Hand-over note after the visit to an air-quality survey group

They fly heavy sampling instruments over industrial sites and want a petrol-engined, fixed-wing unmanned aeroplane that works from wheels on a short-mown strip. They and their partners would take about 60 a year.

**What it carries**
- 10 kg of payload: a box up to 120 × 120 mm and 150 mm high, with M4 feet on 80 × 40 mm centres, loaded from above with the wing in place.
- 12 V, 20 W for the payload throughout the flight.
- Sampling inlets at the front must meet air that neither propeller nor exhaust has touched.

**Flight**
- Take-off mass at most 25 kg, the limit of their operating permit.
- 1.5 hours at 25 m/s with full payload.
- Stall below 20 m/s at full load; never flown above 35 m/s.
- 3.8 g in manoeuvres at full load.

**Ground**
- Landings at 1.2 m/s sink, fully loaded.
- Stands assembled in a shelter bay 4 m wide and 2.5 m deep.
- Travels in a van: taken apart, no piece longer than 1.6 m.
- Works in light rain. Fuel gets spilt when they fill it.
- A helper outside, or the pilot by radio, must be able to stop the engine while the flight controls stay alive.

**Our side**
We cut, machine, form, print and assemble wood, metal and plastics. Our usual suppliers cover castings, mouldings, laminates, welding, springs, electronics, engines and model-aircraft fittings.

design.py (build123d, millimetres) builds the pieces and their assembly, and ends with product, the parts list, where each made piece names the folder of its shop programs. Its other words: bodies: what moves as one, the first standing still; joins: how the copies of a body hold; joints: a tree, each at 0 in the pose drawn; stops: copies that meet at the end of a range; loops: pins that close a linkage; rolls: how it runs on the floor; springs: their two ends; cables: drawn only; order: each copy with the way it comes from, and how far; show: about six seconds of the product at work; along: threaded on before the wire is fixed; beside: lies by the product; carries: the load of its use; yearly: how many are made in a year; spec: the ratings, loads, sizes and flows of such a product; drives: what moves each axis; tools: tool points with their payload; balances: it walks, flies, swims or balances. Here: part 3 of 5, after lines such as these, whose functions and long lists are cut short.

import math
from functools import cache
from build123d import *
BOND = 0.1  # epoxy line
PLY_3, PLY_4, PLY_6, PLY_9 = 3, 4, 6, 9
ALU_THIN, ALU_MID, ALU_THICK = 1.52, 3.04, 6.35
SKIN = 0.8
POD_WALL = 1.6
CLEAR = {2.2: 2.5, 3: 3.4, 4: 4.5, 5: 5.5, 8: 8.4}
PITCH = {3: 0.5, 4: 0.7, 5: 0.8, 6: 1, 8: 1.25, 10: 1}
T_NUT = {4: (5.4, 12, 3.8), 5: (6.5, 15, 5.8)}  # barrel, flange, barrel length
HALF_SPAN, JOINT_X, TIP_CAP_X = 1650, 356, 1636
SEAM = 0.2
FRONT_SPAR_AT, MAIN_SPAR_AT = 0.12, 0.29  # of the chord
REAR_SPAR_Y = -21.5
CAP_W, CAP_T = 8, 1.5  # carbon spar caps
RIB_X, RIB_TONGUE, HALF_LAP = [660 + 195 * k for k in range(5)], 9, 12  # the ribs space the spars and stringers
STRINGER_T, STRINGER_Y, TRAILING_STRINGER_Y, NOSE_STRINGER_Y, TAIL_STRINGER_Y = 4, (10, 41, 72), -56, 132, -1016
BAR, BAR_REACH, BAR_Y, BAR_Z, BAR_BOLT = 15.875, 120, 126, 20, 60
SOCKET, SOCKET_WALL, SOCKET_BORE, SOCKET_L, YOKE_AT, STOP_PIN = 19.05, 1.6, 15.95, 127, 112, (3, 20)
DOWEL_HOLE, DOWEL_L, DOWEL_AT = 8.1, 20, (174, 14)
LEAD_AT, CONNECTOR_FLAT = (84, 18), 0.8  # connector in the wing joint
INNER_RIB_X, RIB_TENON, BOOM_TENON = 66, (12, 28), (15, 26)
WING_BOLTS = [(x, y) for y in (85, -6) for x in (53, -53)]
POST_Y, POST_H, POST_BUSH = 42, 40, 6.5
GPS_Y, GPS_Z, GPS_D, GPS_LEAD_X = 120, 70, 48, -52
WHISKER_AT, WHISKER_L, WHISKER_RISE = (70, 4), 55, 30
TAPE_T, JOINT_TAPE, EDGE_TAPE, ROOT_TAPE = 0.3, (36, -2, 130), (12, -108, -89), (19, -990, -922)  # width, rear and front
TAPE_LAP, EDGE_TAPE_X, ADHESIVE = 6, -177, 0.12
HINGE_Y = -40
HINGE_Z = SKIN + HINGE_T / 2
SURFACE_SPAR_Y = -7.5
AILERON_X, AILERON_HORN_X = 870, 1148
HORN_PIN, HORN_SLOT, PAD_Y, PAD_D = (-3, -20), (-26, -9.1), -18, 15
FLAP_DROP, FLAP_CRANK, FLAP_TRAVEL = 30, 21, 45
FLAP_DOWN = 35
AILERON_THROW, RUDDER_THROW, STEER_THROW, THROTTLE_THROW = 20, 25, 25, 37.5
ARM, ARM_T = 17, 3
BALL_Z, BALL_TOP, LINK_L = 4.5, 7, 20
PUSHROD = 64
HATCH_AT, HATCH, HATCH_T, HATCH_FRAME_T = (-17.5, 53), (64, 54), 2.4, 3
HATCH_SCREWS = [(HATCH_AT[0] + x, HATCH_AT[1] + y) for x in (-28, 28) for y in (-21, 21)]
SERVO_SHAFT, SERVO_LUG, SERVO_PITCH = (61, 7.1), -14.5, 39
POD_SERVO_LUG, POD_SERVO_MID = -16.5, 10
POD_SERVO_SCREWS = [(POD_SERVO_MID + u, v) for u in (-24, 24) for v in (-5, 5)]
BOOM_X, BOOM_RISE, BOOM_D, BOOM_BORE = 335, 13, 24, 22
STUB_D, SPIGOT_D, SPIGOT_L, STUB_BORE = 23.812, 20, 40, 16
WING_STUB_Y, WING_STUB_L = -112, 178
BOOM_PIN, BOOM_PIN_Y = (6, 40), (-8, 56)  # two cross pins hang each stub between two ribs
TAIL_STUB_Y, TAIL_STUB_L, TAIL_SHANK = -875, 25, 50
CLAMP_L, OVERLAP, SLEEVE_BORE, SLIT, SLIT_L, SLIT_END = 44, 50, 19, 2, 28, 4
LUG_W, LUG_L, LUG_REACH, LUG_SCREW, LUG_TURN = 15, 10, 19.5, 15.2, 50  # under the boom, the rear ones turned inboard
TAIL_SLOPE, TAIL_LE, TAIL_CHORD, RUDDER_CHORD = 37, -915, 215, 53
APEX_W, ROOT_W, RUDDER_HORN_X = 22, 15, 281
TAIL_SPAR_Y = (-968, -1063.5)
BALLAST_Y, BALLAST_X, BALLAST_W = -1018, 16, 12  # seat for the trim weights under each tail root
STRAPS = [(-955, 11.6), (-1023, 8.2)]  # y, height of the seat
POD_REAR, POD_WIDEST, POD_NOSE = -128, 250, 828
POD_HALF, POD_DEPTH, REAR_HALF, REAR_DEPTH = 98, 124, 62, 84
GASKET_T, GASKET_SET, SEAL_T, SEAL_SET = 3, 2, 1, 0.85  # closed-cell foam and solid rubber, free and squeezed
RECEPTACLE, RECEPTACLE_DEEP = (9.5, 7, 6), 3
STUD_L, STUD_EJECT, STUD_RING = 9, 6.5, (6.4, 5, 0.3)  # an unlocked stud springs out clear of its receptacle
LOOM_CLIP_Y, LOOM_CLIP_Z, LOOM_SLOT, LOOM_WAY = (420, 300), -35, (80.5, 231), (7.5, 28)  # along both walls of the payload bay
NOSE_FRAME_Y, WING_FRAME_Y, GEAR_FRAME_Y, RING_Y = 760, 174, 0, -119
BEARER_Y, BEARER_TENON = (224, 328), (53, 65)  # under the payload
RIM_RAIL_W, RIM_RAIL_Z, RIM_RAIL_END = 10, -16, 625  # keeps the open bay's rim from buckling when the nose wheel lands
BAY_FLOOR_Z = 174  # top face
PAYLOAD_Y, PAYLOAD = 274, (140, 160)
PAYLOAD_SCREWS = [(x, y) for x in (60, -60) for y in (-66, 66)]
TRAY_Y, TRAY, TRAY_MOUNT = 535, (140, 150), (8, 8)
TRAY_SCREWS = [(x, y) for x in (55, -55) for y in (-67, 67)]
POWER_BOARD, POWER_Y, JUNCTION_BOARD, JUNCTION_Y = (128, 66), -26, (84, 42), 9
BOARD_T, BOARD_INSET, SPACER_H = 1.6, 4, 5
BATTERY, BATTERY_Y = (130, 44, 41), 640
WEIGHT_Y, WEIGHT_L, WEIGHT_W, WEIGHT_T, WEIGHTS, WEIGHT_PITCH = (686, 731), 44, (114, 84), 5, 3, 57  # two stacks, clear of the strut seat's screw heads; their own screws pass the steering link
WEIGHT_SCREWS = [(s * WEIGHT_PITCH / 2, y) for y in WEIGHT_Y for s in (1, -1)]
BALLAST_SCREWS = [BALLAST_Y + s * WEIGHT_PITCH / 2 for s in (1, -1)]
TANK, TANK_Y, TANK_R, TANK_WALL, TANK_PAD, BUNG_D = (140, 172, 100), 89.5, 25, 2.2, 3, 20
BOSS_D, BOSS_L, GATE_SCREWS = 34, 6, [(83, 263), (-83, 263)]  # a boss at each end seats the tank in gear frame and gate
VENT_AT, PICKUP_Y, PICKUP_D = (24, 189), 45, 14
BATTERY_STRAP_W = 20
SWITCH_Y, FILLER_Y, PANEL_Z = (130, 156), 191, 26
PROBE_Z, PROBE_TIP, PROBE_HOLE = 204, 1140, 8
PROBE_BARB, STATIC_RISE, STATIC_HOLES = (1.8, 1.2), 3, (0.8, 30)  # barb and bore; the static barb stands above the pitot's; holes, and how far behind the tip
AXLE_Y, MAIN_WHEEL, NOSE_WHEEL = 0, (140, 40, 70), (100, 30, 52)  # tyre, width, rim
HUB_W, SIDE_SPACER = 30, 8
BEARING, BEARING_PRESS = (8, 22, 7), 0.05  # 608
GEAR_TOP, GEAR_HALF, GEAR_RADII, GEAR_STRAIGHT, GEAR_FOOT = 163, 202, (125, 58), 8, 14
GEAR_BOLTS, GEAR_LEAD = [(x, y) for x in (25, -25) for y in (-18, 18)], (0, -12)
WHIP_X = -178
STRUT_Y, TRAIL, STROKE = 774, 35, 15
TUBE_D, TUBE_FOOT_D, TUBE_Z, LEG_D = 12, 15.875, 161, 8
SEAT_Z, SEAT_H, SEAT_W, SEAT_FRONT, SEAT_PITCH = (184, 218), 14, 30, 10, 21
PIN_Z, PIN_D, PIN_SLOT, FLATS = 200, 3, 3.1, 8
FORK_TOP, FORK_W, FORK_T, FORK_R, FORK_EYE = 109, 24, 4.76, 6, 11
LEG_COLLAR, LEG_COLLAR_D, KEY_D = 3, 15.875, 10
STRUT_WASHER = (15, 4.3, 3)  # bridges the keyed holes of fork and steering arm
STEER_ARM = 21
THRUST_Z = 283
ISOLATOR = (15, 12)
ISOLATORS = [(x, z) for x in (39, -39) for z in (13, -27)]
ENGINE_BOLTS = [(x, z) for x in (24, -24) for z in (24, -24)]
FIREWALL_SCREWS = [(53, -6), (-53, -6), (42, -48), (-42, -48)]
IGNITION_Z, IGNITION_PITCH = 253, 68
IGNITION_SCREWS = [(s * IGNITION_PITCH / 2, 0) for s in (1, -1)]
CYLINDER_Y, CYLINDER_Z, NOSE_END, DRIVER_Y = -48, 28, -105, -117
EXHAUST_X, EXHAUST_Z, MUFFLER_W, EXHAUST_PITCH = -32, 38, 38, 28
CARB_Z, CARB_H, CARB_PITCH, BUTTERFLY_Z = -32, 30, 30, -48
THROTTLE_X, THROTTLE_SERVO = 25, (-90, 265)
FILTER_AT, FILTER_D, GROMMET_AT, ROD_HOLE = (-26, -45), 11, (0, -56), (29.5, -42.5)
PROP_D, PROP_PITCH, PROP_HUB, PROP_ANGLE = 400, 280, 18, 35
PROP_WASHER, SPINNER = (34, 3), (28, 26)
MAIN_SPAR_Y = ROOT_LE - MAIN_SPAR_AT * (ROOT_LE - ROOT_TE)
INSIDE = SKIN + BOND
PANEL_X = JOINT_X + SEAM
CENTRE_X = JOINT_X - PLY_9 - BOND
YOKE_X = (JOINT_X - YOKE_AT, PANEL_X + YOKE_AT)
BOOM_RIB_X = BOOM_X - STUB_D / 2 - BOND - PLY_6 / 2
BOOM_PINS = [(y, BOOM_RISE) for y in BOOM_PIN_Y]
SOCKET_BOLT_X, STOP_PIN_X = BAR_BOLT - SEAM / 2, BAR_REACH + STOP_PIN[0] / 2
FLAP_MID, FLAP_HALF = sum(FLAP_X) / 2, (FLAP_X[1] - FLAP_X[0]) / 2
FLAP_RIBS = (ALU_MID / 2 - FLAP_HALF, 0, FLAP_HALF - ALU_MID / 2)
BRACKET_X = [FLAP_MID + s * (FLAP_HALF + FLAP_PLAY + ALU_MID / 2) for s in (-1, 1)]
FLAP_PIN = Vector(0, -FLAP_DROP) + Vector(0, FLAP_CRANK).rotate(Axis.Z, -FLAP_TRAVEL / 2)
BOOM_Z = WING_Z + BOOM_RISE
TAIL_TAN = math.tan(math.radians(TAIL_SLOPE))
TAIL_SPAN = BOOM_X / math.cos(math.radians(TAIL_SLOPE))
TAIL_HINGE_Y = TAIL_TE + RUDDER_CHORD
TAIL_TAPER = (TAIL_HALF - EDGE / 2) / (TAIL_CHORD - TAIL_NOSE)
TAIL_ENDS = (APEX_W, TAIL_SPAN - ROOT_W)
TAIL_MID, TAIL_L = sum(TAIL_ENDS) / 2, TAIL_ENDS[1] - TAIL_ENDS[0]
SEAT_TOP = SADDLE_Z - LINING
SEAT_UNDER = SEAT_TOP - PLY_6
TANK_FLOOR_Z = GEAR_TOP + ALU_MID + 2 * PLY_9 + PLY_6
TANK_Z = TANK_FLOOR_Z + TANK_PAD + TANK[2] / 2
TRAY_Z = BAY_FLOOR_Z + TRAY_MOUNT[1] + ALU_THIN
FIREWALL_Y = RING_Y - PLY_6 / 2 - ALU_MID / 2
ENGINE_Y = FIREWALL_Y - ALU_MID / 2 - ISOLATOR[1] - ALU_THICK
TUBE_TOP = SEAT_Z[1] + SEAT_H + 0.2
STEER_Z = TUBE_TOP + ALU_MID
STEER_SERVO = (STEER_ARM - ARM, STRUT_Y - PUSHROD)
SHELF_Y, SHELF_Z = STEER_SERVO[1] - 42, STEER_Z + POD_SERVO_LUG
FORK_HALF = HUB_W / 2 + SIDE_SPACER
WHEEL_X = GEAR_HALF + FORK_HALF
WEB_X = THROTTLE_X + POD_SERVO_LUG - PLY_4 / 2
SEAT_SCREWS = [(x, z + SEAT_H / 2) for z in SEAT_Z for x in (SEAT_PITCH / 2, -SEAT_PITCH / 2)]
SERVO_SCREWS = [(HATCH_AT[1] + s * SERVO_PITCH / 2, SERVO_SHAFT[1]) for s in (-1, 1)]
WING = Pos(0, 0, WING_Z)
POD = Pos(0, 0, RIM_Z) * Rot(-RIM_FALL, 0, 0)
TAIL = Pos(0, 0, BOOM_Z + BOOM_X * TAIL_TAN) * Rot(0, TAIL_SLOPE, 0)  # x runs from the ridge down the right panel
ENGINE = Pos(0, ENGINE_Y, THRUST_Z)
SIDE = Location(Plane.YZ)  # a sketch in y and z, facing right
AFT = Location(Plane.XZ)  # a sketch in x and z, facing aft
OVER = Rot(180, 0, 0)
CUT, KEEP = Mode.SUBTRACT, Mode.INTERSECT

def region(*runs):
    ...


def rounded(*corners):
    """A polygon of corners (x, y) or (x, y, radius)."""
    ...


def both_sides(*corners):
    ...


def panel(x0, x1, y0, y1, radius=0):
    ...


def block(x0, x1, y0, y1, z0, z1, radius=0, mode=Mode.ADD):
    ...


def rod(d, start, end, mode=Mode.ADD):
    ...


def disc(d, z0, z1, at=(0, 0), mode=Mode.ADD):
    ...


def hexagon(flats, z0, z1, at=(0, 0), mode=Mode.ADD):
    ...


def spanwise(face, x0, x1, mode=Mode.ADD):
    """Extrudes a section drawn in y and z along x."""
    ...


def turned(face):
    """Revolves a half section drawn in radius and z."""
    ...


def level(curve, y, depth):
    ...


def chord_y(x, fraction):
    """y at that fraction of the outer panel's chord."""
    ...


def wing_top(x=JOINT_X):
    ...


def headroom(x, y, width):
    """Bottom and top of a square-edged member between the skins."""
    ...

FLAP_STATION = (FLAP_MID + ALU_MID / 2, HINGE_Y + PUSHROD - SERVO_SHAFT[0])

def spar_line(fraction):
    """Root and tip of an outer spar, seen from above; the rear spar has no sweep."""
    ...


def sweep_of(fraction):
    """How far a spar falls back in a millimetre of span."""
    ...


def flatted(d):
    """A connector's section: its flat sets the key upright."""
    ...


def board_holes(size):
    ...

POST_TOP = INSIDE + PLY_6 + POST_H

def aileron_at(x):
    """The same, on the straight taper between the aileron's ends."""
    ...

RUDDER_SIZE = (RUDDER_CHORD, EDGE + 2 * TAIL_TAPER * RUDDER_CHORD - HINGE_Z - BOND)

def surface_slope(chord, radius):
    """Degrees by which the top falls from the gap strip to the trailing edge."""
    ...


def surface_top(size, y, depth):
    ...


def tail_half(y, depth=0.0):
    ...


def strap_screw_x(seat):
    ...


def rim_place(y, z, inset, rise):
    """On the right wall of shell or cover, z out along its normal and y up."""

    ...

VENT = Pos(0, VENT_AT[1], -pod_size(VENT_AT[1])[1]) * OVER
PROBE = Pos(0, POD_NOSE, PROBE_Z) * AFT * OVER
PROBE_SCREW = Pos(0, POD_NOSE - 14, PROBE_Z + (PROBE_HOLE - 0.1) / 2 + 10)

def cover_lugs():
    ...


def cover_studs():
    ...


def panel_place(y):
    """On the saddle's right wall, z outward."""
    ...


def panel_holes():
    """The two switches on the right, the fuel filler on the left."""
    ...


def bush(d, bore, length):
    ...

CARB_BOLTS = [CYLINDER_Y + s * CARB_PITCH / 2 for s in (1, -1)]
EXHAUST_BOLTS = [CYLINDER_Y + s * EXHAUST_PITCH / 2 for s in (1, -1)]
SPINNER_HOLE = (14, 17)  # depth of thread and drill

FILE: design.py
SPINNER_FLATS = (24, 6)  # for a spanner: across, and where they begin


def spinner_profile():
    r, length = SPINNER[0] / 2, SPINNER[1]
    return rounded((0, 0), (r, 0), (r, length * 0.5, 22), (r * 0.4, length, 6), (0, length))


@cache
def make_spinner_nut():
    with BuildPart() as nut:
        turned(spinner_profile())
        disc(8, 0, SPINNER_HOLE[0], mode=CUT)
        disc(6.8, 0, SPINNER_HOLE[1], mode=CUT)
        for side in (1, -1):
            block(*sorted((side * SPINNER_FLATS[0] / 2, side * 20)), -20, 20, SPINNER_FLATS[1], SPINNER[1], mode=CUT)
    return nut.part


@cache
def make_muffler():
    outer = EXHAUST_X - MUFFLER_W
    with BuildPart() as muffler:
        block(outer, EXHAUST_X - 2, -108, -24, -40, 26)
        fillet(muffler.edges(), 12)
        block(outer, EXHAUST_X, CYLINDER_Y - 21, CYLINDER_Y + 21, 12, EXHAUST_Z + 8, 2)
        for y in (-40, -94):
            disc(14, -92, -30, (outer + 18, y))
            disc(11, -92, -36, (outer + 18, y), CUT)
        for y in EXHAUST_BOLTS:
            rod(CLEAR[5], (outer, y, EXHAUST_Z), (EXHAUST_X, y, EXHAUST_Z), CUT)
    return muffler.part


@cache
def make_carburettor():
    low, centre = CARB_Z - CARB_H, (0, CYLINDER_Y)
    with BuildPart() as carburettor:
        block(-15, 15, CYLINDER_Y - 20, CYLINDER_Y + 20, low, CARB_Z, 4)
        with Locations((*centre, low - 7)):
            Cone(11, 8, 14)
        rod(4, (-22, CYLINDER_Y + 8, FILTER_AT[1]), (-14, CYLINDER_Y + 8, FILTER_AT[1]))  # fuel nipple
        disc(12, low - 14, CARB_Z, centre, CUT)
        rod(5.1, (-10, CYLINDER_Y, BUTTERFLY_Z), (15, CYLINDER_Y, BUTTERFLY_Z), CUT)
        for y in CARB_BOLTS:
            disc(CLEAR[4], low, CARB_Z, (0, y), CUT)
    return carburettor.part


def lever():
    extrude(Pos(0, 0, -ARM_T) * rounded((-5, -5, 4.5), (ARM + 3.5, -3.5, 3), (ARM + 3.5, 3.5, 3), (-5, 5, 4.5)), ARM_T, dir=(0, 0, 1))
    disc(3, -ARM_T, 0, (ARM, 0), CUT)


@cache
def make_throttle_shaft():
    with BuildPart() as shaft:
        disc(5, -THROTTLE_X - 9.9, -1)
        lever()
    return shaft.part


@cache
def make_ignition_box():
    with BuildPart() as box:
        block(-28, 28, -17, 17, 0, 22, 3)
        block(-IGNITION_PITCH / 2 - 5, IGNITION_PITCH / 2 + 5, -6, 6, 0, 2, 3)
        for centre in IGNITION_SCREWS:
            disc(CLEAR[3], 0, 2, centre, CUT)
    return box.part


@cache
def make_rubber_mount(d, height, thread, stud):
    with BuildPart() as mount:
        disc(d, 0, height)
        disc(thread, -stud, 0)
        disc(thread, height - thread * 1.7, height, mode=CUT)
    return mount.part


@cache
def make_grommet(d, bore, length):
    with BuildPart() as grommet:
        disc(d + 0.4, -length, 0)
        disc(d + 4, 0, 1.2)
        disc(bore, -length, 1.2, mode=CUT)
    return grommet.part


@cache
def make_fuel_filter():
    with BuildPart() as body:
        disc(FILTER_D, -8, 12)
        disc(4, -15, 19)
        disc(2.5, -15, 19, mode=CUT)
    return body.part


@cache
def make_tank_bung():
    """z runs out of the tank and y up. Barbs for feed (up), filler and vent; the vent's tube rises to the tank's roof."""
    with BuildPart() as bung:
        disc(BUNG_D + 1, -8, 0)
        disc(28, 0, 2)
        block(-8, 8, -8, 8, 2, 10, 2)
        rod(4, (0, 0, 6), (0, 16, 6))
        rod(4, (-16, 0, 6), (16, 0, 6))
        for y in (-4, 4):
            disc(4, -16, 0, (0, y))
    return bung.part


@cache
def make_fuel_pickup():
    with BuildPart() as pickup:
        disc(PICKUP_D, 0, 18)
        disc(4, 18, 25)
    return pickup.part


@cache
def make_filler_valve():
    with BuildPart() as valve:
        disc(16, SEAL_SET, SEAL_SET + 2.4)
        disc(10, -9, SEAL_SET)
        disc(4, -15, -9)
    return valve.part


BATTERY_LOOP = both_sides((BATTERY[1] / 2, BAY_FLOOR_Z - PLY_4), (BATTERY[1] / 2, BAY_FLOOR_Z + BATTERY[2], 2))


@cache
def make_strap(*corners):
    """A hook-and-loop strap drawn tight round these corners."""
    inside = rounded(*corners)
    with BuildPart() as strap:
        with BuildSketch():
            offset(inside, 1)
            add(inside, mode=CUT)
        extrude(amount=BATTERY_STRAP_W / 2, both=True)
    return strap.part


# ---------------------------------------------------------------- bought servos, links and electrics


@cache
def make_wing_servo():
    """z runs along the output shaft, from the outer face of its arm."""
    mid = HATCH_AT[1] - SERVO_SHAFT[0]
    with BuildPart() as case:
        block(mid - 16, mid + 16, -6, 6, -37.5, -5.5, 1)
        block(mid - 22.5, mid + 22.5, -5.5, 5.5, SERVO_LUG, SERVO_LUG + 2, 1)
        disc(6.1, -9, 0, mode=CUT)
        for u in (mid - SERVO_PITCH / 2, mid + SERVO_PITCH / 2):
            disc(CLEAR[2.2], SERVO_LUG, 0, (u, 0), CUT)
    return case.part


@cache
def make_pod_servo():
    with BuildPart() as case:
        block(POD_SERVO_MID - 20, POD_SERVO_MID + 20, -10, 10, -43.5, -5.5, 1.5)
        block(POD_SERVO_MID - 27, POD_SERVO_MID + 27, -9, 9, POD_SERVO_LUG, POD_SERVO_LUG + 2, 1.5)
        disc(6.1, -9, 0, mode=CUT)
        for centre in POD_SERVO_SCREWS:
            disc(CLEAR[3], POD_SERVO_LUG, 0, centre, CUT)
    return case.part


@cache
def make_servo_output():
    with BuildPart() as output:
        disc(6, -8.95, -1)
        lever()
        disc(5, 0, 1.4)
    return output.part


@cache
def make_link_ball():
    with BuildPart() as ball:
        with Locations((0, 0, BALL_Z)):
            Sphere(3.5)
        disc(4.6, 0, BALL_Z)
        disc(10, BALL_TOP, 10, mode=CUT)
        disc(3.1, 0, 10, mode=CUT)
    return ball.part


@cache
def make_link_eye():
    with BuildPart() as eye:
        disc(10, BALL_Z - 2, BALL_Z + 2)
        block(3, 8, -2, 2, BALL_Z - 1.6, BALL_Z + 1.6)
        rod(5.5, (7, 0, BALL_Z), (LINK_L, 0, BALL_Z))
        with Locations((0, 0, BALL_Z)):
            Sphere(3.54, mode=CUT)
        rod(3, (9, 0, BALL_Z), (LINK_L, 0, BALL_Z), CUT)
    return eye.part


@cache
def make_connector_socket():
    with BuildPart() as socket:
        extrude(flatted(STUB_BORE - 0.1), -14)
        disc(10.4, -8.5, 0, mode=CUT)
        block(-1.2, 1.2, 0, 6.4, -8.5, 0, mode=CUT)
    return socket.part


@cache
def make_connector_plug():
    with BuildPart() as plug:
        extrude(Pos(0, 0, 1) * flatted(SLEEVE_BORE - 0.1), 14)
        disc(10, -8, 1)
        block(-1, 1, 0, 6.1, -8, 1)
    return plug.part


@cache
def make_case(length, width, height):
    """A boxed unit standing on z = 0."""
    with BuildPart() as case:
        block(-length / 2, length / 2, -width / 2, width / 2, 0, height, 3)
        fillet(case.edges().group_by(Axis.Z)[-1], 2)
    return case.part


@cache
def make_gps_antenna():
    with BuildPart() as puck:
        turned(rounded((0, 0), (GPS_D / 2, 0), (GPS_D / 2 - 1, 14, 8), (0, 14)))
    return puck.part


@cache
def make_whip_antenna():
    with BuildPart() as whip:
        turned(rounded((0, -8), (3, -8), (3, 0), (5, 0), (5, 12), (3, 18), (2.2, 64, 2), (0, 64)))
    return whip.part


@cache
def make_whisker_aerial():
    with BuildPart() as aerial:
        block(-5, 5, -4, 4, 0, 6, 2)
        rod(3.5, (0, 0, 3), Vector(0, 0, 3) + Vector(WHISKER_L, 0, 0).rotate(Axis.Y, -WHISKER_RISE))
    return aerial.part


@cache
def make_pitot_probe():
    """z runs forward from the pod's nose, and y down. The static passage lies round the pitot tube."""
    (barb, bore), tip = PROBE_BARB, PROBE_TIP - POD_NOSE
    ports = tip - STATIC_HOLES[1]
    with BuildPart() as probe:
        disc(PROBE_HOLE - 0.1, -20, 20)
        disc(4, 20, tip)
        for y, end in ((0, tip), (-STATIC_RISE, -17)):
            disc(barb, -26, -20, (0, y))
            disc(bore, -26, end, (0, y), CUT)
        revolve(Plane.XZ * region((1, -18), (STATIC_RISE, -18), (STATIC_RISE, -16), (1.5, -16), (1.5, ports + 1), (1, ports + 1)), Axis.Z, mode=CUT)
        for side in (1, -1):
            rod(STATIC_HOLES[0], (side * 1.2, 0, ports), (side * 3, 0, ports), CUT)
    return probe.part


@cache
def make_toggle_switch():
    with BuildPart() as switch:
        block(-6.5, 6.5, -6.3, 6.3, -13, -POD_WALL)
        block(-5, 5, -0.4, 0.4, -18.1, -13)
        disc(6, -POD_WALL, 5)
        disc(3, 5, 14.7)
    return switch.part


@cache
def make_cover_stud():
    with BuildPart() as stud:
        disc(10, 0.15, 2)
        disc(5, -STUD_L, 0.15)
        block(-5, 5, -0.5, 0.5, 1.2, 2, mode=CUT)
    return stud.part


@cache
def make_loom_clip():
    depth, half = LOOM_WAY[0], LOOM_WAY[1] / 2
    with BuildPart() as clip:
        spanwise(panel(-half - 1, half + 1, -depth - 3, -1, 2), -4, 4)
        spanwise(panel(-half, half, -depth - 2, -2, 1), -4, 4, CUT)
        block(-8, 8, -5, 5, -1.5, -0.12)
    return clip.part


# ---------------------------------------------------------------- standard parts

CAP_HEAD = {3: (5.5, 2.5), 4: (7, 3), 5: (8.5, 4), 8: (13, 6)}  # ISO 4762: head, key
BUTTON_HEAD = {3: (5.7, 1.65, 2), 4: (7.6, 2.2, 2.5), 5: (9.5, 2.75, 3)}  # ISO 7380: head, height, key
PAN_HEAD = {2.2: (4.2, 1.8)}
NUT = {3: (5.5, 2.4, 4), 4: (7, 3.2, 5), 5: (8, 4.7, 6.2), 6: (10, 5.2, 7), 8: (13, 6.8, 9.2)}  # flats, height, height with a nylon insert
THIN_NUT = {6: (10, 3.2), 10: (16, 5)}
LOCK_WASHER = {4: (7.6, 4.4, 1.8), 5: (9, 5.4, 1.8)}  # wedge-locking pairs
WASHER = {4: (9, 4.3, 0.8), 5: (15, 5.3, 1.2)}  # ISO 7089 and ISO 7093


@cache
def make_cap_screw(d, length):
    head, key = CAP_HEAD[d]
    with BuildPart() as screw:
        disc(d, -length, 0)
        disc(head, 0, d)
        hexagon(key, 0.45 * d, d, mode=CUT)
    return screw.part


@cache
def make_button_screw(d, length):
    head, height, key = BUTTON_HEAD[d]
    with BuildPart() as screw:
        dome = Edge.make_three_point_arc((head / 2, 0.15 * height), (0.39 * head, 0.65 * height), (0.22 * head, height))
        turned(region((0, -length), (d / 2, -length), (d / 2, 0), (head / 2, 0), dome, (0, height)))
        hexagon(key, 0.3 * height, height, mode=CUT)
    return screw.part


@cache
def make_tapping_screw(d, length):
    head, height = PAN_HEAD[d]
    with BuildPart() as screw:
        turned(rounded((0, -length), (0.1 * d, -length), (d / 2, 0.8 * d - length), (d / 2, 0), (head / 2, 0), (head / 2, height, 0.45 * height), (0, height)))
        for x, y in ((0.5, 0.12), (0.12, 0.5)):
            block(-x * d, x * d, -y * d, y * d, 0.45 * height, height, mode=CUT)
    return screw.part


@cache
def make_shoulder_screw():
    with BuildPart() as screw:
        disc(3, -3.5, 0)
        disc(4, 0, 4)
        disc(7, 4, 7)
        hexagon(2, 5, 7, mode=CUT)
    return screw.part


@cache
def make_nut(d, locking=True):
    flats, height, locked = NUT[d]
    with BuildPart() as nut:
        hexagon(flats, 0, height)
        if locking:
            disc(0.87 * flats, height, locked)
        disc(d, 0, locked, mode=CUT)
    return nut.part


@cache
def make_thin_nut(d):
    flats, height = THIN_NUT[d]
    with BuildPart() as nut:
        hexagon(flats, 0, height)
        disc(d, 0, height, mode=CUT)
    return nut.part


@cache
def make_t_nut(d):
    barrel, flange, length = T_NUT[d]
    with BuildPart() as nut:
        disc(flange, 0, 1.2)
        disc(barrel, -length, 0)
        disc(d, -length, 1.2, mode=CUT)
    return nut.part


@cache
def make_ring(d, bore, height):
    return bush(d, bore, height)


@cache
def make_insert(d, length):
    with BuildPart() as insert:
        disc(d + 1, -length, 0)
        disc(d, -length, 0, mode=CUT)
    return insert.part


@cache
def make_dowel(d, length):
    with BuildPart() as pin:
        disc(d, 0, length)
        chamfer(pin.edges().filter_by(GeomType.CIRCLE), d / 10)
    return pin.part


@cache
def make_threaded_rod(length):
    with BuildPart() as part:
        disc(3, -length, 0)
    return part.part


@cache
def make_fairing_post():
    with BuildPart() as post:
        hexagon(7, 0, POST_H)
        disc(4, -5.5, 0)
        disc(4, POST_H - 9, POST_H, mode=CUT)
    return post.part


# ---------------------------------------------------------------- places


def direction(place, local):
    return (place * Pos(*local)).position - place.position


def opposite(place, across):
    """The place on the aircraft's other side, for a piece that is symmetric across that axis of its own, or (x) for its left-hand twin."""
    flip = lambda v: Vector(-v.X, v.Y, v.Z)
    x_dir, z_dir = flip(direction(place, (1, 0, 0))), flip(direction(place, (0, 0, 1)))
    return Location(Plane(flip(place.position), x_dir=-x_dir if across == "x" else x_dir, z_dir=-z_dir if across == "z" else z_dir))


def pair(place, across="z"):
    return [place, opposite(place, across)]


def pairs(places, across="z"):
    return [p for place in places for p in pair(place, across)]


def side_by_side(places):
    """These round pieces on the right, then the same on the left."""
    return [*places, *(opposite(p, "x") for p in places)]


def along_z(places, *offsets):
    return [place * Pos(0, 0, z) for place in places for z in offsets]


def spread(place, points, z=0.0):
    return [place * Pos(*point, z) for point in points]


def between(start, end, z_dir=(0, 0, 1)):
    """At start, with x toward end and z as near to z_dir as may be."""
    way = (Vector(end) - Vector(start)).normalized()
    return Location(Plane(start, x_dir=way, z_dir=way.cross(Vector(z_dir)).cross(way)))


def linkage(frame, shaft, pin, length):
    """Servo arm, balls, eyes and rod in the plane of frame: the arm turns on shaft until the rod reaches pin."""
    shaft, pin = Vector(shaft), Vector(pin)
    reach = (pin - shaft).length
    swing = math.degrees(math.acos((ARM**2 + reach**2 - length**2) / (2 * ARM * reach)))
    tip = min((shaft + ((pin - shaft) * (ARM / reach)).rotate(Axis.Z, s * swing) for s in (1, -1)), key=lambda p: p.Y - p.X)
    return {"arm": [frame * between(shaft, tip)], "ball": [frame * Pos(tip), frame * Pos(pin)], "eye": [frame * between(tip, pin), frame * between(pin, tip)],
            "rod": [frame * between(tip, pin) * Pos(12, 0, BALL_Z) * Rot(0, -90, 0)]}


AILERON = WING * Pos(0, HINGE_Y, 0)
FLAP = WING * Pos(FLAP_MID, HINGE_Y, -FLAP_DROP) * Rot(FLAP_DOWN, 0, 0) * Pos(0, 0, FLAP_DROP)

RUDDER = TAIL * Pos(TAIL_MID, TAIL_HINGE_Y, -tail_half(TAIL_HINGE_Y)) * Rot(-math.degrees(math.atan(TAIL_TAPER)), 0, 0)
STATIONS = [AILERON * Pos(AILERON_HORN_X, 0, 0), WING * Pos(*FLAP_STATION, 0), RUDDER * Pos(RUDDER_HORN_X - TAIL_MID, 0, 0)]
FLAP_DRIVE = ((STATIONS[1] * SIDE).inverse() * FLAP * SIDE * Pos(FLAP_PIN)).position
STEERING, THROTTLE = Pos(0, 0, STEER_Z), Pos(THROTTLE_X, 0, 0) * SIDE
BUTTERFLY = Vector(ENGINE_Y + CYLINDER_Y, THRUST_Z + BUTTERFLY_Z)
SURFACE_LINKS = [linkage(place * SIDE, SERVO_SHAFT, pin, PUSHROD) for place, pin in zip(STATIONS, (HORN_PIN, (FLAP_DRIVE.X, FLAP_DRIVE.Y), HORN_PIN))]
POD_LINKS = [linkage(STEERING, STEER_SERVO, (STEER_ARM, STRUT_Y), PUSHROD), linkage(THROTTLE, THROTTLE_SERVO, BUTTERFLY - Vector(0, ARM), (BUTTERFLY - Vector(THROTTLE_SERVO)).length)]
PROPELLER = ENGINE * Pos(0, DRIVER_Y, 0) * AFT * Rot(0, 0, PROP_ANGLE - 90)
STRUT = Pos(0, STRUT_Y, 0)
WHEELS = [*pair(Pos(WHEEL_X, AXLE_Y, MAIN_WHEEL[0] / 2) * SIDE, "y"), STRUT * Pos(0, -TRAIL, NOSE_WHEEL[0] / 2) * SIDE]
WING_STUB = Pos(BOOM_X, WING_STUB_Y, BOOM_Z) * AFT
TAIL_STUB = Pos(BOOM_X, TAIL_STUB_Y, BOOM_Z) * Rot(0, 0, 180) * AFT
JOINER = WING * Pos(JOINT_X + SEAM / 2, BAR_Y, BAR_Z)
SOCKETS = pairs([JOINER * Rot(0, 0, angle) * Pos(SEAM / 2, 0, 0) for angle in (180, 0)], "y")
WING_LEAD = WING * Pos(JOINT_X, *LEAD_AT) * SIDE
CONNECTORS = pairs([WING_LEAD, WING_STUB * Pos(0, 0, SPIGOT_L), TAIL_STUB * Pos(0, 0, SPIGOT_L)], "x")
WING_FLOOR = WING * Pos(0, 0, INSIDE + PLY_6)
WING_BOLT_SEATS = [*spread(WING_FLOOR, WING_BOLTS[:2], PLY_6), *spread(WING_FLOOR, WING_BOLTS[2:])]
JUNCTION = WING_FLOOR * Pos(0, JUNCTION_Y, SPACER_H)
TRAY_TOP = Pos(0, TRAY_Y, TRAY_Z)
POWER = TRAY_TOP * Pos(0, POWER_Y, SPACER_H)
FIREWALL = Pos(0, FIREWALL_Y - ALU_MID / 2, THRUST_Z) * AFT  # its aft face
IGNITION = Pos(0, GEAR_FRAME_Y - PLY_6 / 2, IGNITION_Z) * AFT
GEAR = Pos(0, AXLE_Y, GEAR_TOP)
BUNG = Pos(0, TANK_Y + TANK[1] / 2 + BOSS_L, TANK_Z) * Rot(0, 0, 180) * AFT
GATE = Pos(0, WING_FRAME_Y + PLY_4 / 2, 0) * Rot(0, 0, 180) * AFT  # the wing frame's front face
STRUT_ENDS = [STRUT * Pos(0, 0, STEER_Z), STRUT * Pos(0, 0, FORK_TOP - FORK_T) * OVER]
SWITCHES = [POD * panel_place(y) for y in SWITCH_Y]
FILLER = POD * panel_holes()[-1][0]
COVER = Pos(-50, 585, 0) * Rot(0, 0, 90)
COVER_STUDS = [COVER * p for p in cover_studs()]
POD_SERVOS = [STEERING * Pos(*STEER_SERVO) * Rot(0, 0, -90), THROTTLE * Pos(*THROTTLE_SERVO)]
REAR_SLEEVES = pair(TAIL_STUB * Rot(0, 0, LUG_TURN), "x")
CLAMP_SEATS = [p * Pos(LUG_W / 2, -LUG_SCREW, LUG_L / 2) * SIDE for p in (*pair(WING_STUB, "x"), *REAR_SLEEVES)]
ISOLATOR_SEATS, ENGINE_SEATS = spread(ENGINE * AFT, ISOLATORS), spread(ENGINE * AFT, ENGINE_BOLTS, 5)
CARB_SEATS = [ENGINE * Pos(0, y, CARB_Z - CARB_H) * OVER for y in CARB_BOLTS]
MUFFLER_SEATS = [ENGINE * Pos(EXHAUST_X - MUFFLER_W, y, EXHAUST_Z) * SIDE * OVER for y in EXHAUST_BOLTS]
HATCH_SEATS = [q for p in STATIONS for q in side_by_side([s * OVER for s in spread(p, HATCH_SCREWS, INSIDE)])]
LOOM_CLIPS = [POD * rim_place(y, LOOM_CLIP_Z, POD_WALL, -POD_DEPTH) for y in LOOM_CLIP_Y]
STRAP_SCREWS = pairs([TAIL * Pos(strap_screw_x(seat), y, seat) for y, seat in STRAPS], "x")
OUTER_CAP_L = round((spar_line(MAIN_SPAR_AT)[1] - spar_line(MAIN_SPAR_AT)[0]).length - 1.5)


def links(kind):
    return [p for link in SURFACE_LINKS for p in (*link[kind], *(opposite(q, "y") for q in link[kind]))] + [p for link in POD_LINKS for p in link[kind]]


def spar_place(fraction):
    return WING * between(*spar_line(fraction)) * AFT


def cap_place(upper):
    ends = [p + Vector(0, 0, headroom(p.X, p.Y, CAP_W)[upper]) for p in spar_line(MAIN_SPAR_AT)]
    return WING * between(*ends) * Pos(0.3, 0, (0.5 - upper) * CAP_T)


def on_wing(x, y):
    """On the centre wing's top, z outward."""
    height = lambda y: level(wing_top(), y, 0)
    return WING * Pos(x, y, height(y) + ADHESIVE) * Rot(math.degrees(math.atan(height(y + 0.5) - height(y - 0.5))), 0, 0)


def patch_place(station_place, size):
    return station_place * Pos(-ALU_MID / 2, PAD_Y, surface_top(size, PAD_Y, 0)) * Rot(surface_slope(*size), 0, 0) * Pos(0, 0, SKIN / 2 + BOND / 2)


AT = {
    "Pod shell": [POD],
    "Wing saddle": [POD],
    "Wing gasket": along_z([WING], -GASKET_SET / 2),
    "Nose cover": [COVER],
    "Cover stud": along_z(COVER_STUDS, STUD_EJECT),
    "Stud retainer": along_z(COVER_STUDS, STUD_EJECT - STUD_L + 0.2),
    "Ejector spring": along_z(COVER_STUDS, 0.15),
    "Cover lug": [POD * p for p in cover_lugs()],
    "Cover receptacle": along_z([POD * p for p in cover_studs()], -RECEPTACLE_DEEP - RECEPTACLE[2]),
    "Loom clip": pairs(LOOM_CLIPS, "x"),
    "Nose block": [POD],
    "Probe insert": along_z([PROBE_SCREW], -0.5),
    "Probe screw": [PROBE_SCREW],
    "Nose frame": [Pos(0, NOSE_FRAME_Y, 0) * AFT],
    "Wing frame": [Pos(0, WING_FRAME_Y, 0) * AFT],
    "Gear frame": [Pos(0, GEAR_FRAME_Y, 0) * AFT],
    "Rear ring": [Pos(0, RING_Y, 0) * AFT],
    "Longeron": pair(POD),
    "Rim rail": pair(POD * Pos(0, 0, RIM_RAIL_Z)),
    "Firewall": [Pos(0, FIREWALL_Y, 0) * AFT],
    "Bay floor": [Pos(0, 0, BAY_FLOOR_Z - PLY_4 / 2)],
    "Rear bearer": [Pos(0, BEARER_Y[0], 0) * AFT],
    "Front bearer": [Pos(0, BEARER_Y[1], 0) * AFT],
    "Tank floor": [Pos(0, 0, TANK_FLOOR_Z - PLY_6 / 2)],
    "Steering shelf": [Pos(0, 0, SHELF_Z - PLY_4 / 2)],
    "Gear pad": along_z([GEAR], ALU_MID + PLY_9 / 2, ALU_MID + PLY_9 * 1.5),
    "Wing seat": [Pos(0, 0, SEAT_TOP - PLY_6 / 2)],
    "Seat rail": pair(Pos(0, 0, SEAT_UNDER - PLY_6 / 2)),
    "Throttle web": [Pos(WEB_X, 0, 0) * SIDE],
    "Tee nut M5": [*spread(Pos(0, AXLE_Y), GEAR_BOLTS, TANK_FLOOR_Z), *(p * OVER for p in spread(Pos(), WING_BOLTS, SEAT_UNDER - PLY_6))],
    "Tee nut M4": [p * OVER for p in (*spread(Pos(0, PAYLOAD_Y), PAYLOAD_SCREWS, BAY_FLOOR_Z - PLY_4), *spread(FIREWALL, FIREWALL_SCREWS, -ALU_MID - PLY_6),
                                      *spread(Pos(), WEIGHT_SCREWS, BAY_FLOOR_Z - PLY_4), *spread(GATE, GATE_SCREWS, -PLY_4))],
    "Payload plate": [Pos(0, PAYLOAD_Y, BAY_FLOOR_Z + ALU_THIN / 2)],
    "Payload screw": spread(Pos(0, PAYLOAD_Y), PAYLOAD_SCREWS, BAY_FLOOR_Z + ALU_THIN),
    "Trim weight": [Pos(0, y, BAY_FLOOR_Z + (k + 0.5) * WEIGHT_T) for y in WEIGHT_Y[::-1] for k in range(WEIGHTS)],
    "Weight screw": spread(Pos(), WEIGHT_SCREWS, BAY_FLOOR_Z + WEIGHTS * WEIGHT_T),
    "Fuel tank": [Pos(0, TANK_Y, TANK_Z)],
    "Tank pad": [Pos(0, TANK_Y, TANK_FLOOR_Z + TANK_PAD / 2)],
    "Tank bung": [BUNG],
    "Fuel pickup": [Pos(0, PICKUP_Y, TANK_Z - TANK[2] / 2 + TANK_WALL + PICKUP_D / 2 - 0.2) * AFT * OVER],
    "Tank gate": along_z([GATE], PLY_6 / 2),
    "Gate screw": spread(GATE, GATE_SCREWS, PLY_6),
    "Vent grommet": [POD * VENT],
    "Filler valve": [FILLER],
    "Filler seal": [FILLER],
    "Filler nut": [FILLER * Pos(0, 0, -POD_WALL) * OVER],
    "Fuel filter": spread(FIREWALL, [FILTER_AT]),
    "Firewall grommet": spread(FIREWALL, [GROMMET_AT, FILTER_AT]),
    "Gear grommet": [GEAR * Pos(*GEAR_LEAD, -ALU_THICK) * OVER],
    "Battery": [Pos(0, BATTERY_Y, BAY_FLOOR_Z)],
    "Battery strap": [Pos(0, BATTERY_Y, 0) * SIDE],
    "Avionics tray": [TRAY_TOP * Pos(0, 0, -ALU_THIN / 2)],
    "Tray mount": spread(Pos(0, TRAY_Y), TRAY_SCREWS, BAY_FLOOR_Z),
    "Tray screw": spread(TRAY_TOP, TRAY_SCREWS),
    "Power board": [POWER],
    "Junction board": [JUNCTION],
    "Board spacer": [*spread(POWER, board_holes(POWER_BOARD), -SPACER_H), *spread(JUNCTION, board_holes(JUNCTION_BOARD), -SPACER_H)],
    "Power board screw": spread(POWER, board_holes(POWER_BOARD), BOARD_T),
    "Locknut M3": [*(p * OVER for p in (*spread(Pos(0, TRAY_Y), TRAY_SCREWS, BAY_FLOOR_Z - PLY_4), *spread(POWER, board_holes(POWER_BOARD), -SPACER_H - ALU_THIN))),
                   *(p * OVER for p in spread(Pos(0, STRUT_Y + SEAT_FRONT, 0) * AFT, SEAT_SCREWS))],
    "Junction bush": spread(JUNCTION, board_holes(JUNCTION_BOARD), -SPACER_H - PLY_6),
    "Junction screw": spread(JUNCTION, board_holes(JUNCTION_BOARD), BOARD_T),
    "Autopilot": spread(TRAY_TOP, [(-22, 36)]),
    "Modem": spread(TRAY_TOP, [(46, 36)]),
    "Receiver": [Pos(45, STEER_SERVO[1] - 12, SHELF_Z)],
    "Switch": SWITCHES,
    "Switch seal": SWITCHES,
    "Switch nut": along_z(SWITCHES, SEAL_SET),
    "Pitot probe": [PROBE],
    "Main spring": [Pos(0, AXLE_Y, 0)],
    "Gear bolt": [p * OVER for p in spread(GEAR, GEAR_BOLTS, -ALU_THICK)],
    "Antenna bracket": along_z([GEAR], ALU_MID / 2),
    "Whip antenna": spread(GEAR, [(WHIP_X, 0)], ALU_MID),
    "Antenna nut": [GEAR * Pos(WHIP_X, 0, 0) * OVER],
    "Main tyre": WHEELS[:2],
    "Main hub": WHEELS[:2],
    "Nose tyre": WHEELS[2:],
    "Nose hub": WHEELS[2:],
    "Bearing inner": along_z(WHEELS, -HUB_W / 2, HUB_W / 2 - BEARING[2]),
    "Bearing outer": along_z(WHEELS, -HUB_W / 2, HUB_W / 2 - BEARING[2]),
    "Bearing spacer": along_z(WHEELS, BEARING[2] - HUB_W / 2),
    "Side spacer": [*along_z(WHEELS, -FORK_HALF), *along_z(WHEELS[2:], HUB_W / 2)],
    "Main axle": along_z(WHEELS[:2], HUB_W / 2),
    "Nose axle": along_z(WHEELS[2:], FORK_HALF + FORK_T),
    "Axle nut": [p * OVER for p in (*along_z(WHEELS[:2], -FORK_HALF - ALU_THICK), *along_z(WHEELS[2:], -FORK_HALF - FORK_T))],
    "Steering tube": [STRUT],
    "Nose leg": [STRUT],
    "Nose spring": along_z([STRUT], FORK_TOP + LEG_COLLAR),
    "Nose fork": [STRUT],
    "Strut seat": along_z([STRUT], *SEAT_Z),
    "Steering arm": along_z([STRUT], TUBE_TOP + ALU_MID / 2),
    "Strut pin": [STRUT * Pos(-TUBE_D / 2, 0, PIN_Z) * SIDE],
    "Seat screw": spread(Pos(0, NOSE_FRAME_Y, 0) * AFT, SEAT_SCREWS, PLY_6 / 2),
    "Strut washer": STRUT_ENDS,
    "Strut screw": along_z(STRUT_ENDS, STRUT_WASHER[2]),
    "Engine plate": along_z([FIREWALL], ISOLATOR[1] + ALU_THICK / 2),
    "Isolator": spread(FIREWALL, ISOLATORS),
    "Isolator nut": [p * OVER for p in spread(FIREWALL, ISOLATORS, -ALU_MID - WASHER[4][2])],
    "Lock washer M4": [*ISOLATOR_SEATS, *CARB_SEATS, *CLAMP_SEATS],
    "Lock washer M5": [*ENGINE_SEATS, *MUFFLER_SEATS],
    "Isolator screw": along_z(ISOLATOR_SEATS, LOCK_WASHER[4][2]),
    "Firewall washer": [*spread(FIREWALL, FIREWALL_SCREWS), *(p * OVER for p in spread(FIREWALL, ISOLATORS, -ALU_MID))],
    "Firewall screw": spread(FIREWALL, FIREWALL_SCREWS, WASHER[4][2]),
    "Crankcase": [ENGINE],
    "Cylinder": [ENGINE],
    "Crankshaft": [PROPELLER],
    "Engine bolt": along_z(ENGINE_SEATS, LOCK_WASHER[5][2]),
    "Muffler": [ENGINE],
    "Muffler bolt": along_z(MUFFLER_SEATS, LOCK_WASHER[5][2]),
    "Carburettor": [ENGINE],
    "Throttle shaft": [THROTTLE * Pos(BUTTERFLY) * Rot(0, 0, -90)],
    "Carburettor bolt": along_z(CARB_SEATS, LOCK_WASHER[4][2]),
    "Propeller": [PROPELLER],
    "Propeller washer": along_z([PROPELLER], PROP_HUB),
    "Spinner nut": along_z([PROPELLER], PROP_HUB + PROP_WASHER[1]),
    "Ignition box": [IGNITION],
    "Ignition screw": spread(IGNITION, IGNITION_SCREWS, 2),
    "Ignition bush": spread(IGNITION, IGNITION_SCREWS, -PLY_6),
    "Centre upper skin": [WING],
    "Centre lower skin": [WING],
    "Right upper skin": [WING],
    "Left upper skin": [WING],
    "Right lower skin": [WING],
    "Left lower skin": [WING],
    "Centre front spar": [WING * Pos(0, chord_y(JOINT_X, FRONT_SPAR_AT), 0) * AFT],
    "Centre main spar": [WING * Pos(0, MAIN_SPAR_Y, 0) * AFT],
    "Centre rear spar": [WING * Pos(0, REAR_SPAR_Y, 0) * AFT],
    "Outer front spar": pair(spar_place(FRONT_SPAR_AT)),
    "Outer main spar": pair(spar_place(MAIN_SPAR_AT)),
    "Outer rear spar": pair(spar_place(None)),
    "Centre spar cap": [WING * Pos(-CENTRE_X, MAIN_SPAR_Y, headroom(JOINT_X, MAIN_SPAR_Y, CAP_W)[k] + (0.5 - k) * CAP_T) for k in (0, 1)],
    "Outer spar cap": pairs([cap_place(0), cap_place(1)]),
    "Centre doubler": pair(WING * Pos(0, MAIN_SPAR_Y - PLY_4 - BOND, 0) * AFT),
    "Outer doubler": pair(spar_place(MAIN_SPAR_AT) * Pos((PLY_4 + BOND) * sweep_of(MAIN_SPAR_AT), 0, PLY_4 + BOND)),
    "End rib": pair(WING * Pos(JOINT_X - PLY_9 / 2, 0, 0) * SIDE),
    "Root rib": pair(WING * Pos(PANEL_X + PLY_9 / 2, 0, 0) * SIDE),
    "Inner rib": pair(WING * Pos(INNER_RIB_X, 0, 0) * SIDE),
    "Boom rib": pair(WING * Pos(BOOM_RIB_X, 0, 0) * SIDE),
    "Wing rib A": pair(WING * Pos(RIB_X[0], 0, 0) * SIDE),
    "Wing rib B": pair(WING * Pos(RIB_X[1], 0, 0) * SIDE),
    "Wing rib C": pair(WING * Pos(RIB_X[2], 0, 0) * SIDE),
    "Wing rib D": pair(WING * Pos(RIB_X[3], 0, 0) * SIDE),
    "Wing rib E": pair(WING * Pos(RIB_X[4], 0, 0) * SIDE),
    "Centre aft stringer": pair(WING * Pos(0, STRINGER_Y[0], 0) * AFT),
    "Centre mid stringer": pair(WING * Pos(0, STRINGER_Y[1], 0) * AFT),
    "Centre fore stringer": pair(WING * Pos(0, STRINGER_Y[2], 0) * AFT),
    "Outer aft stringer": pair(WING * Pos(0, STRINGER_Y[0], 0) * AFT),
    "Outer mid stringer": pair(WING * Pos(0, STRINGER_Y[1], 0) * AFT),
    "Outer fore stringer": pair(WING * Pos(0, STRINGER_Y[2], 0) * AFT),
    "Nose stringer": [WING * Pos(0, NOSE_STRINGER_Y, 0) * AFT],
    "Trailing stringer": pair(WING * Pos(0, TRAILING_STRINGER_Y, 0) * AFT),
    "Centre bead": [WING],
    "Right bead": [WING],
    "Left bead": [WING],
    "Wing floor": along_z([WING_FLOOR], -PLY_6 / 2),
    "Bolt block": pair(WING_FLOOR * Pos(0, 0, PLY_6 / 2)),
    "Wing spacer": spread(Pos(), WING_BOLTS, SEAT_TOP),
    "Wing washer": WING_BOLT_SEATS,
    "Wing bolt": along_z(WING_BOLT_SEATS, WASHER[5][2]),
    "Joiner socket": SOCKETS,
    "Stop pin": [p * Pos(STOP_PIN_X, 0, -STOP_PIN[1] / 2) for p in SOCKETS],
    "Centre yoke": pair(WING * Pos(YOKE_X[0], 0, 0) * SIDE),
    "Outer yoke": pair(WING * Pos(YOKE_X[1], 0, 0) * SIDE),
    "Joiner bar": pair(JOINER * Pos(0, 0, (BAR - SOCKET_BORE) / 2), "x"),
    "Joiner bolt": [p * Pos(SOCKET_BOLT_X, 0, -SOCKET / 2) * OVER for p in SOCKETS],
    "Wing dowel": pair(WING * Pos(JOINT_X - DOWEL_L / 2, *DOWEL_AT) * SIDE, "x"),
    "Boom pin": pairs([WING * Pos(JOINT_X - BOOM_PIN[1] - BOND, *at) * SIDE for at in BOOM_PINS], "x"),
    "Joint tape": pair(WING * Pos(JOINT_X + TAPE_LAP - JOINT_TAPE[0] / 2, 0, 0), "x"),
    "Edge tape": [WING * Pos(EDGE_TAPE_X, 0, 0)],
    "Right tip cap": [WING * Pos(TIP_CAP_X, 0, 0)],
    "Left tip cap": [WING * Pos(-TIP_CAP_X, 0, 0)],
    "Wing fairing": [WING],
    "Fairing post": spread(WING_FLOOR, [(0, POST_Y)]),
    "Post insert": spread(WING_FLOOR, [(0, POST_Y)], -PLY_6),
    "Fairing screw": spread(WING, [(0, POST_Y)], POST_TOP + 5),
    "GPS antenna": spread(WING, [(0, GPS_Y)], GPS_Z),
    "Whisker aerial": [on_wing(*WHISKER_AT)],
    "Right aileron skin": [AILERON],
    "Left aileron skin": [AILERON],
    "Aileron sole": pair(AILERON * Pos(0, 0, SKIN / 2)),
    "Aileron spar": pair(AILERON * Pos(0, SURFACE_SPAR_Y, 0) * AFT),
    "Aileron hinge": pair(AILERON * Pos(0, 0, HINGE_Z)),
    "Aileron horn": pair(STATIONS[0] * SIDE * Pos(0, 0, -ALU_MID / 2)),
    "Ruddervator sole": pair(RUDDER * Pos(0, 0, SKIN / 2)),
    "Ruddervator spar": pair(RUDDER * Pos(0, SURFACE_SPAR_Y, 0) * AFT),
    "Ruddervator hinge": pair(RUDDER * Pos(0, 0, HINGE_Z)),
    "Ruddervator horn": pair(STATIONS[2] * SIDE * Pos(0, 0, -ALU_MID / 2)),
    "Ruddervator skin": pair(RUDDER, "x"),
    "Horn patch": pairs([patch_place(STATIONS[0], aileron_at(AILERON_HORN_X)), patch_place(STATIONS[2], RUDDER_SIZE)], "x"),
    "Flap skin": pair(FLAP, "x"),
    "Flap sole": pair(FLAP * Pos(0, 0, SKIN / 2), "x"),
    "Flap rib": pairs([FLAP * Pos(x, 0, 0) * SIDE for x in FLAP_RIBS]),
    "Flap bracket": pairs([WING * Pos(x, 0, 0) * SIDE for x in BRACKET_X]),
    "Flap pivot": pairs([FLAP * Pos(s * FLAP_HALF, 0, -FLAP_DROP) * Rot(0, 90 * s, 0) for s in (-1, 1)], "x"),
    "Hatch frame": pairs([p * Pos(*HATCH_AT, INSIDE) for p in STATIONS], "x"),
    "Hatch insert": HATCH_SEATS,
    "Right servo cover": STATIONS,
    "Left servo cover": [opposite(p, "x") for p in STATIONS],
    "Hatch screw": along_z(HATCH_SEATS, HATCH_T),
    "Wing servo": pairs([p * SIDE * Pos(*SERVO_SHAFT) for p in STATIONS], "y"),
    "Wing servo arm": links("arm")[:6],
    "Pod servo": POD_SERVOS,
    "Pod servo arm": links("arm")[6:],
    "Servo screw": [q for p in STATIONS for q in side_by_side(spread(p * SIDE, SERVO_SCREWS, SERVO_LUG + 2))],
    "Servo bolt": [q for p in POD_SERVOS for q in spread(p, POD_SERVO_SCREWS, POD_SERVO_LUG + 2)],
    "Nut plate": [q for p in POD_SERVOS for q in spread(p, [(x, 0) for x, _ in POD_SERVO_SCREWS[::2]], POD_SERVO_LUG - PLY_4 - ALU_MID / 2)],
    "Link ball": links("ball"),
    "Link eye": links("eye"),
    "Link nut": [p * Pos(LINK_L, 0, BALL_Z) * SIDE for p in links("eye")],
    "Link screw": along_z(links("ball"), BALL_TOP),
    "Ball nut": [p * OVER for p in along_z(links("ball"), -ALU_MID)],
    "Pushrod": links("rod")[:7],
    "Throttle rod": links("rod")[7:],
    "Wing stub": pair(WING_STUB, "x"),
    "Tail stub": pair(TAIL_STUB, "x"),
    "Front sleeve": pair(WING_STUB, "x"),
    "Rear sleeve": REAR_SLEEVES,
    "Clamp screw": along_z(CLAMP_SEATS, LOCK_WASHER[4][2]),
    "Boom": pair(WING_STUB * Pos(0, 0, CLAMP_L), "x"),
    "Connector socket": CONNECTORS,
    "Connector plug": CONNECTORS,
    "Tail upper skin": pair(TAIL * Pos(TAIL_MID, 0, 0), "x"),
    "Right tail lower skin": [TAIL * Pos(TAIL_MID, 0, 0)],
    "Left tail lower skin": [opposite(TAIL * Pos(TAIL_MID, 0, 0), "x")],
    "Tail main spar": pair(TAIL * Pos(TAIL_MID, TAIL_SPAR_Y[0], 0) * AFT),
    "Tail rear spar": pair(TAIL * Pos(TAIL_MID, TAIL_SPAR_Y[1], 0) * AFT),
    "Tail stringer": pair(TAIL * Pos(TAIL_MID, TAIL_STRINGER_Y, 0) * AFT),
    "Tail bead": pair(TAIL * Pos(TAIL_MID, 0, 0), "x"),
    "Root tape": pair(TAIL * Pos(TAIL_ENDS[1] + TAPE_LAP / 2 - ROOT_TAPE[0] / 2, 0, 0), "x"),
    "Tail root": [TAIL * Pos(TAIL_SPAN, 0, 0), opposite(TAIL * Pos(TAIL_SPAN, 0, 0), "z")],
    "Ballast insert": pairs([TAIL * Pos(TAIL_SPAN + BALLAST_X, y, 0) * SIDE for y in BALLAST_SCREWS], "x"),
    "Right apex rib": [TAIL],
    "Left apex rib": [opposite(TAIL, "x")],
    "Apex strap": [TAIL * Pos(-seat * TAIL_TAN, y, seat) * Rot(0, -TAIL_SLOPE, 0) for y, seat in STRAPS],
    "Apex insert": STRAP_SCREWS,
    "Apex screw": along_z(STRAP_SCREWS, ALU_THIN),
}


# ---------------------------------------------------------------- product

GREY, BLACK = "#8d9fad paint", "#1c1c20 paint"
ENGINE_NAME = "two-stroke petrol motor 28 cm3 1.9 kW with ball-bearing crankshaft, Hall sensor and head thermistor"
WING_SERVO_NAME = "digital wing servo 32 x 12 x 32, 6 V 1.2 A, 1.1 N m, steel gears 300:1, potentiometer, sealed"
POD_SERVO_NAME = "digital servo 40 x 20 x 38, 6 V 1.2 A, 1.1 N m, steel gears 280:1, potentiometer, sealed"
SIDES = {1: "Right", 2: "Left"}
AXES = ["right aileron", "left aileron", "right flap", "left flap", "right ruddervator", "left ruddervator", "nose steering", "throttle"]
WHEEL_NAMES = ["right wheel", "left wheel", "nose wheel"]
X, Y, Z = Vector(1, 0, 0), Vector(0, 1, 0), Vector(0, 0, 1)


def made(folder, material, finish, **more):
    return {"folder": folder, "material": material, "finish": finish, **more}


def bought(name, *looks, **more):
    return {"bought": name, **dict(zip(("finish", "material", "grams"), looks)), **more}


def male(d, start, end):
    return {"male": True, "d": d, "pitch": PITCH[d], "from": start, "to": end}


def female(d, start, end):
    return {**male(d, start, end), "male": False}


def mount_threads(height, d, stud):
    return [male(d, (0, 0, 0), (0, 0, -stud)), female(d, (0, 0, height), (0, 0, height - 1.7 * d))]


ARM_THREAD = female(3, (ARM, 0, 0), (ARM, 0, -ARM_T))


def named(piece, *numbers):
    """Those copies of a piece, or all of them."""
    return [f"{piece}-{k}" for k in numbers or range(1, len(AT[piece]) + 1)]


def place_of(copy):
    piece, _, number = copy.rpartition("-")
    return AT[piece][int(number) - 1]


def point(copy, *local):
    return (place_of(copy) * Pos(*local)).position


def joined(how, one, *others):
    return [[one, other, how] for other in others]


def put(copies, way=Z, travel=60):
    return [{"put": [copies] if isinstance(copies, str) else copies, "from": way, "travel": travel}]


def each(copies, way=Z, travel=60):
    return [step for copy in copies for step in put(copy, way, travel)]


def axial(copies, travel=20, local=Z):
    """Each copy comes along an axis of its own."""
    return [step for copy in copies for step in put(copy, direction(place_of(copy), local), travel)]


def group(name, first, *more):
    return [{"group": name, "steps": [{"put": [first] if isinstance(first, str) else first}, *(step for part in more for step in part)]}]


def servo_of(k):
    """Case, arm and rod of axis k, counted from 1."""
    kind, n = ("Wing", k) if k <= 6 else ("Pod", k - 6)
    return f"{kind} servo-{n}", f"{kind} servo arm-{n}", f"Pushrod-{k}" if k < 8 else "Throttle rod-1"


def ribs_of(k):
    return [f"Wing rib {letter}-{k}" for letter in "ABCDE"]


def stringers_of(part, k):
    return [f"{part} {where} stringer-{k}" for where in ("aft", "mid", "fore")]


def wheel_of(k):
    return [f"Main tyre-{k}", f"Main hub-{k}"] if k < 3 else ["Nose tyre-1", "Nose hub-1"]


# What moves as one
bodies = {"airframe": []}
for k, side in SIDES.items():
    bodies[AXES[k - 1]] = [f"{side} aileron skin-1", *(f"Aileron {p}-{k}" for p in ("sole", "spar", "horn")), f"Horn patch-{k}"]
    bodies[AXES[k + 1]] = [f"Flap skin-{k}", f"Flap sole-{k}", *named("Flap rib", k, k + 2, k + 4), *named("Flap pivot", k, k + 2)]
    bodies[AXES[k + 3]] = [*(f"Ruddervator {p}-{k}" for p in ("skin", "sole", "spar", "horn")), f"Horn patch-{k + 2}"]
bodies["nose steering"] = ["Steering tube-1", "Steering arm-1", "Strut washer-1", "Strut screw-1", "Nose spring-1"]
bodies["throttle"] = ["Throttle shaft-1"]
bodies["nose leg"] = ["Nose leg-1", "Strut pin-1", "Nose fork-1", "Strut washer-2", "Strut screw-2", "Nose axle-1", "Axle nut-3", "Bearing spacer-3", *named("Side spacer", 3, 4), *named("Bearing inner", 5, 6)]
bodies["propeller"] = ["Crankshaft-1", "Propeller-1", "Propeller washer-1", "Spinner nut-1"]
for k, name in enumerate(WHEEL_NAMES, 1):
    bodies[name] = [*wheel_of(k), *named("Bearing outer", 2 * k - 1, 2 * k)]
for k, name in enumerate(AXES, 1):
    bodies[name] += [f"Link ball-{2 * k}", f"Link screw-{2 * k}", f"Ball nut-{2 * k}"]
    bodies[f"{name} servo"] = [servo_of(k)[1], f"Link ball-{2 * k - 1}", f"Link screw-{2 * k - 1}", f"Ball nut-{2 * k - 1}"]
    bodies[f"{name} rod"] = [servo_of(k)[2], *named("Link eye", 2 * k - 1, 2 * k), *named("Link nut", 2 * k - 1, 2 * k)]


def hinge(name, at, axis, on="airframe", **more):
    return {"name": name, "type": "hinge", "on": on, "moves": name, "at": at, "axis": axis, **more}


# A positive angle lowers a trailing edge
joints, loops = [], []
for k in SIDES:
    rudder = place_of(f"Ruddervator skin-{k}")
    joints += [hinge(AXES[k - 1], point(f"Aileron hinge-{k}", AILERON_HORN_X), X, range=[-AILERON_THROW, AILERON_THROW], flexes=f"Aileron hinge-{k}"),
               hinge(AXES[k + 1], point(f"Flap pivot-{k}"), X, range=[-FLAP_DOWN, FLAP_TRAVEL - FLAP_DOWN]),
               hinge(AXES[k + 3], point(f"Ruddervator hinge-{k}"), direction(rudder, X), range=[-RUDDER_THROW, RUDDER_THROW], flexes=f"Ruddervator hinge-{k}")]
joints += [hinge("nose steering", (0, STRUT_Y, SEAT_Z[0]), Z, range=[-STEER_THROW, STEER_THROW]),
           {"name": "nose leg", "type": "slide", "on": "nose steering", "moves": "nose leg", "at": (0, STRUT_Y, TUBE_Z), "axis": Z, "range": [0, STROKE]},
           hinge("throttle", point("Throttle shaft-1"), X, range=[-THROTTLE_THROW, THROTTLE_THROW]),
           hinge("propeller", PROPELLER.position, -Y),
           *(hinge(name, wheel.position, X, "nose leg" if name == "nose wheel" else "airframe") for name, wheel in zip(WHEEL_NAMES, WHEELS))]
for k, name in enumerate(AXES, 1):
    arm = place_of(servo_of(k)[1])
    joints += [hinge(f"{name} servo", arm.position, direction(arm, Z)), hinge(f"{name} rod", point(f"Link ball-{2 * k - 1}", 0, 0, BALL_Z), direction(arm, Z), f"{name} servo")]
    loops += [{"between": [f"{name} rod", name], "type": "ball", "at": point(f"Link ball-{2 * k}", 0, 0, BALL_Z), "axis": direction(arm, Z)}]

# The servos' 1.1 N m through levers of 1.2:1 (throttle 1:1); the engine's 1.9 kW at 8,500 rpm
drives = [{"joint": name, "by": servo_of(k)[:2], "rated": 0.55 if k == 8 else 0.65, "peak": 1.1 if k == 8 else 1.3, "speed": speed}
          for k, (name, speed) in enumerate(zip(AXES, (320, 320, 25, 25, 320, 320, 300, 250)), 1)]
drives.append({"joint": "propeller", "by": ["Crankcase-1", "Crankshaft-1"], "rated": 2, "peak": 2.1, "speed": 51000})
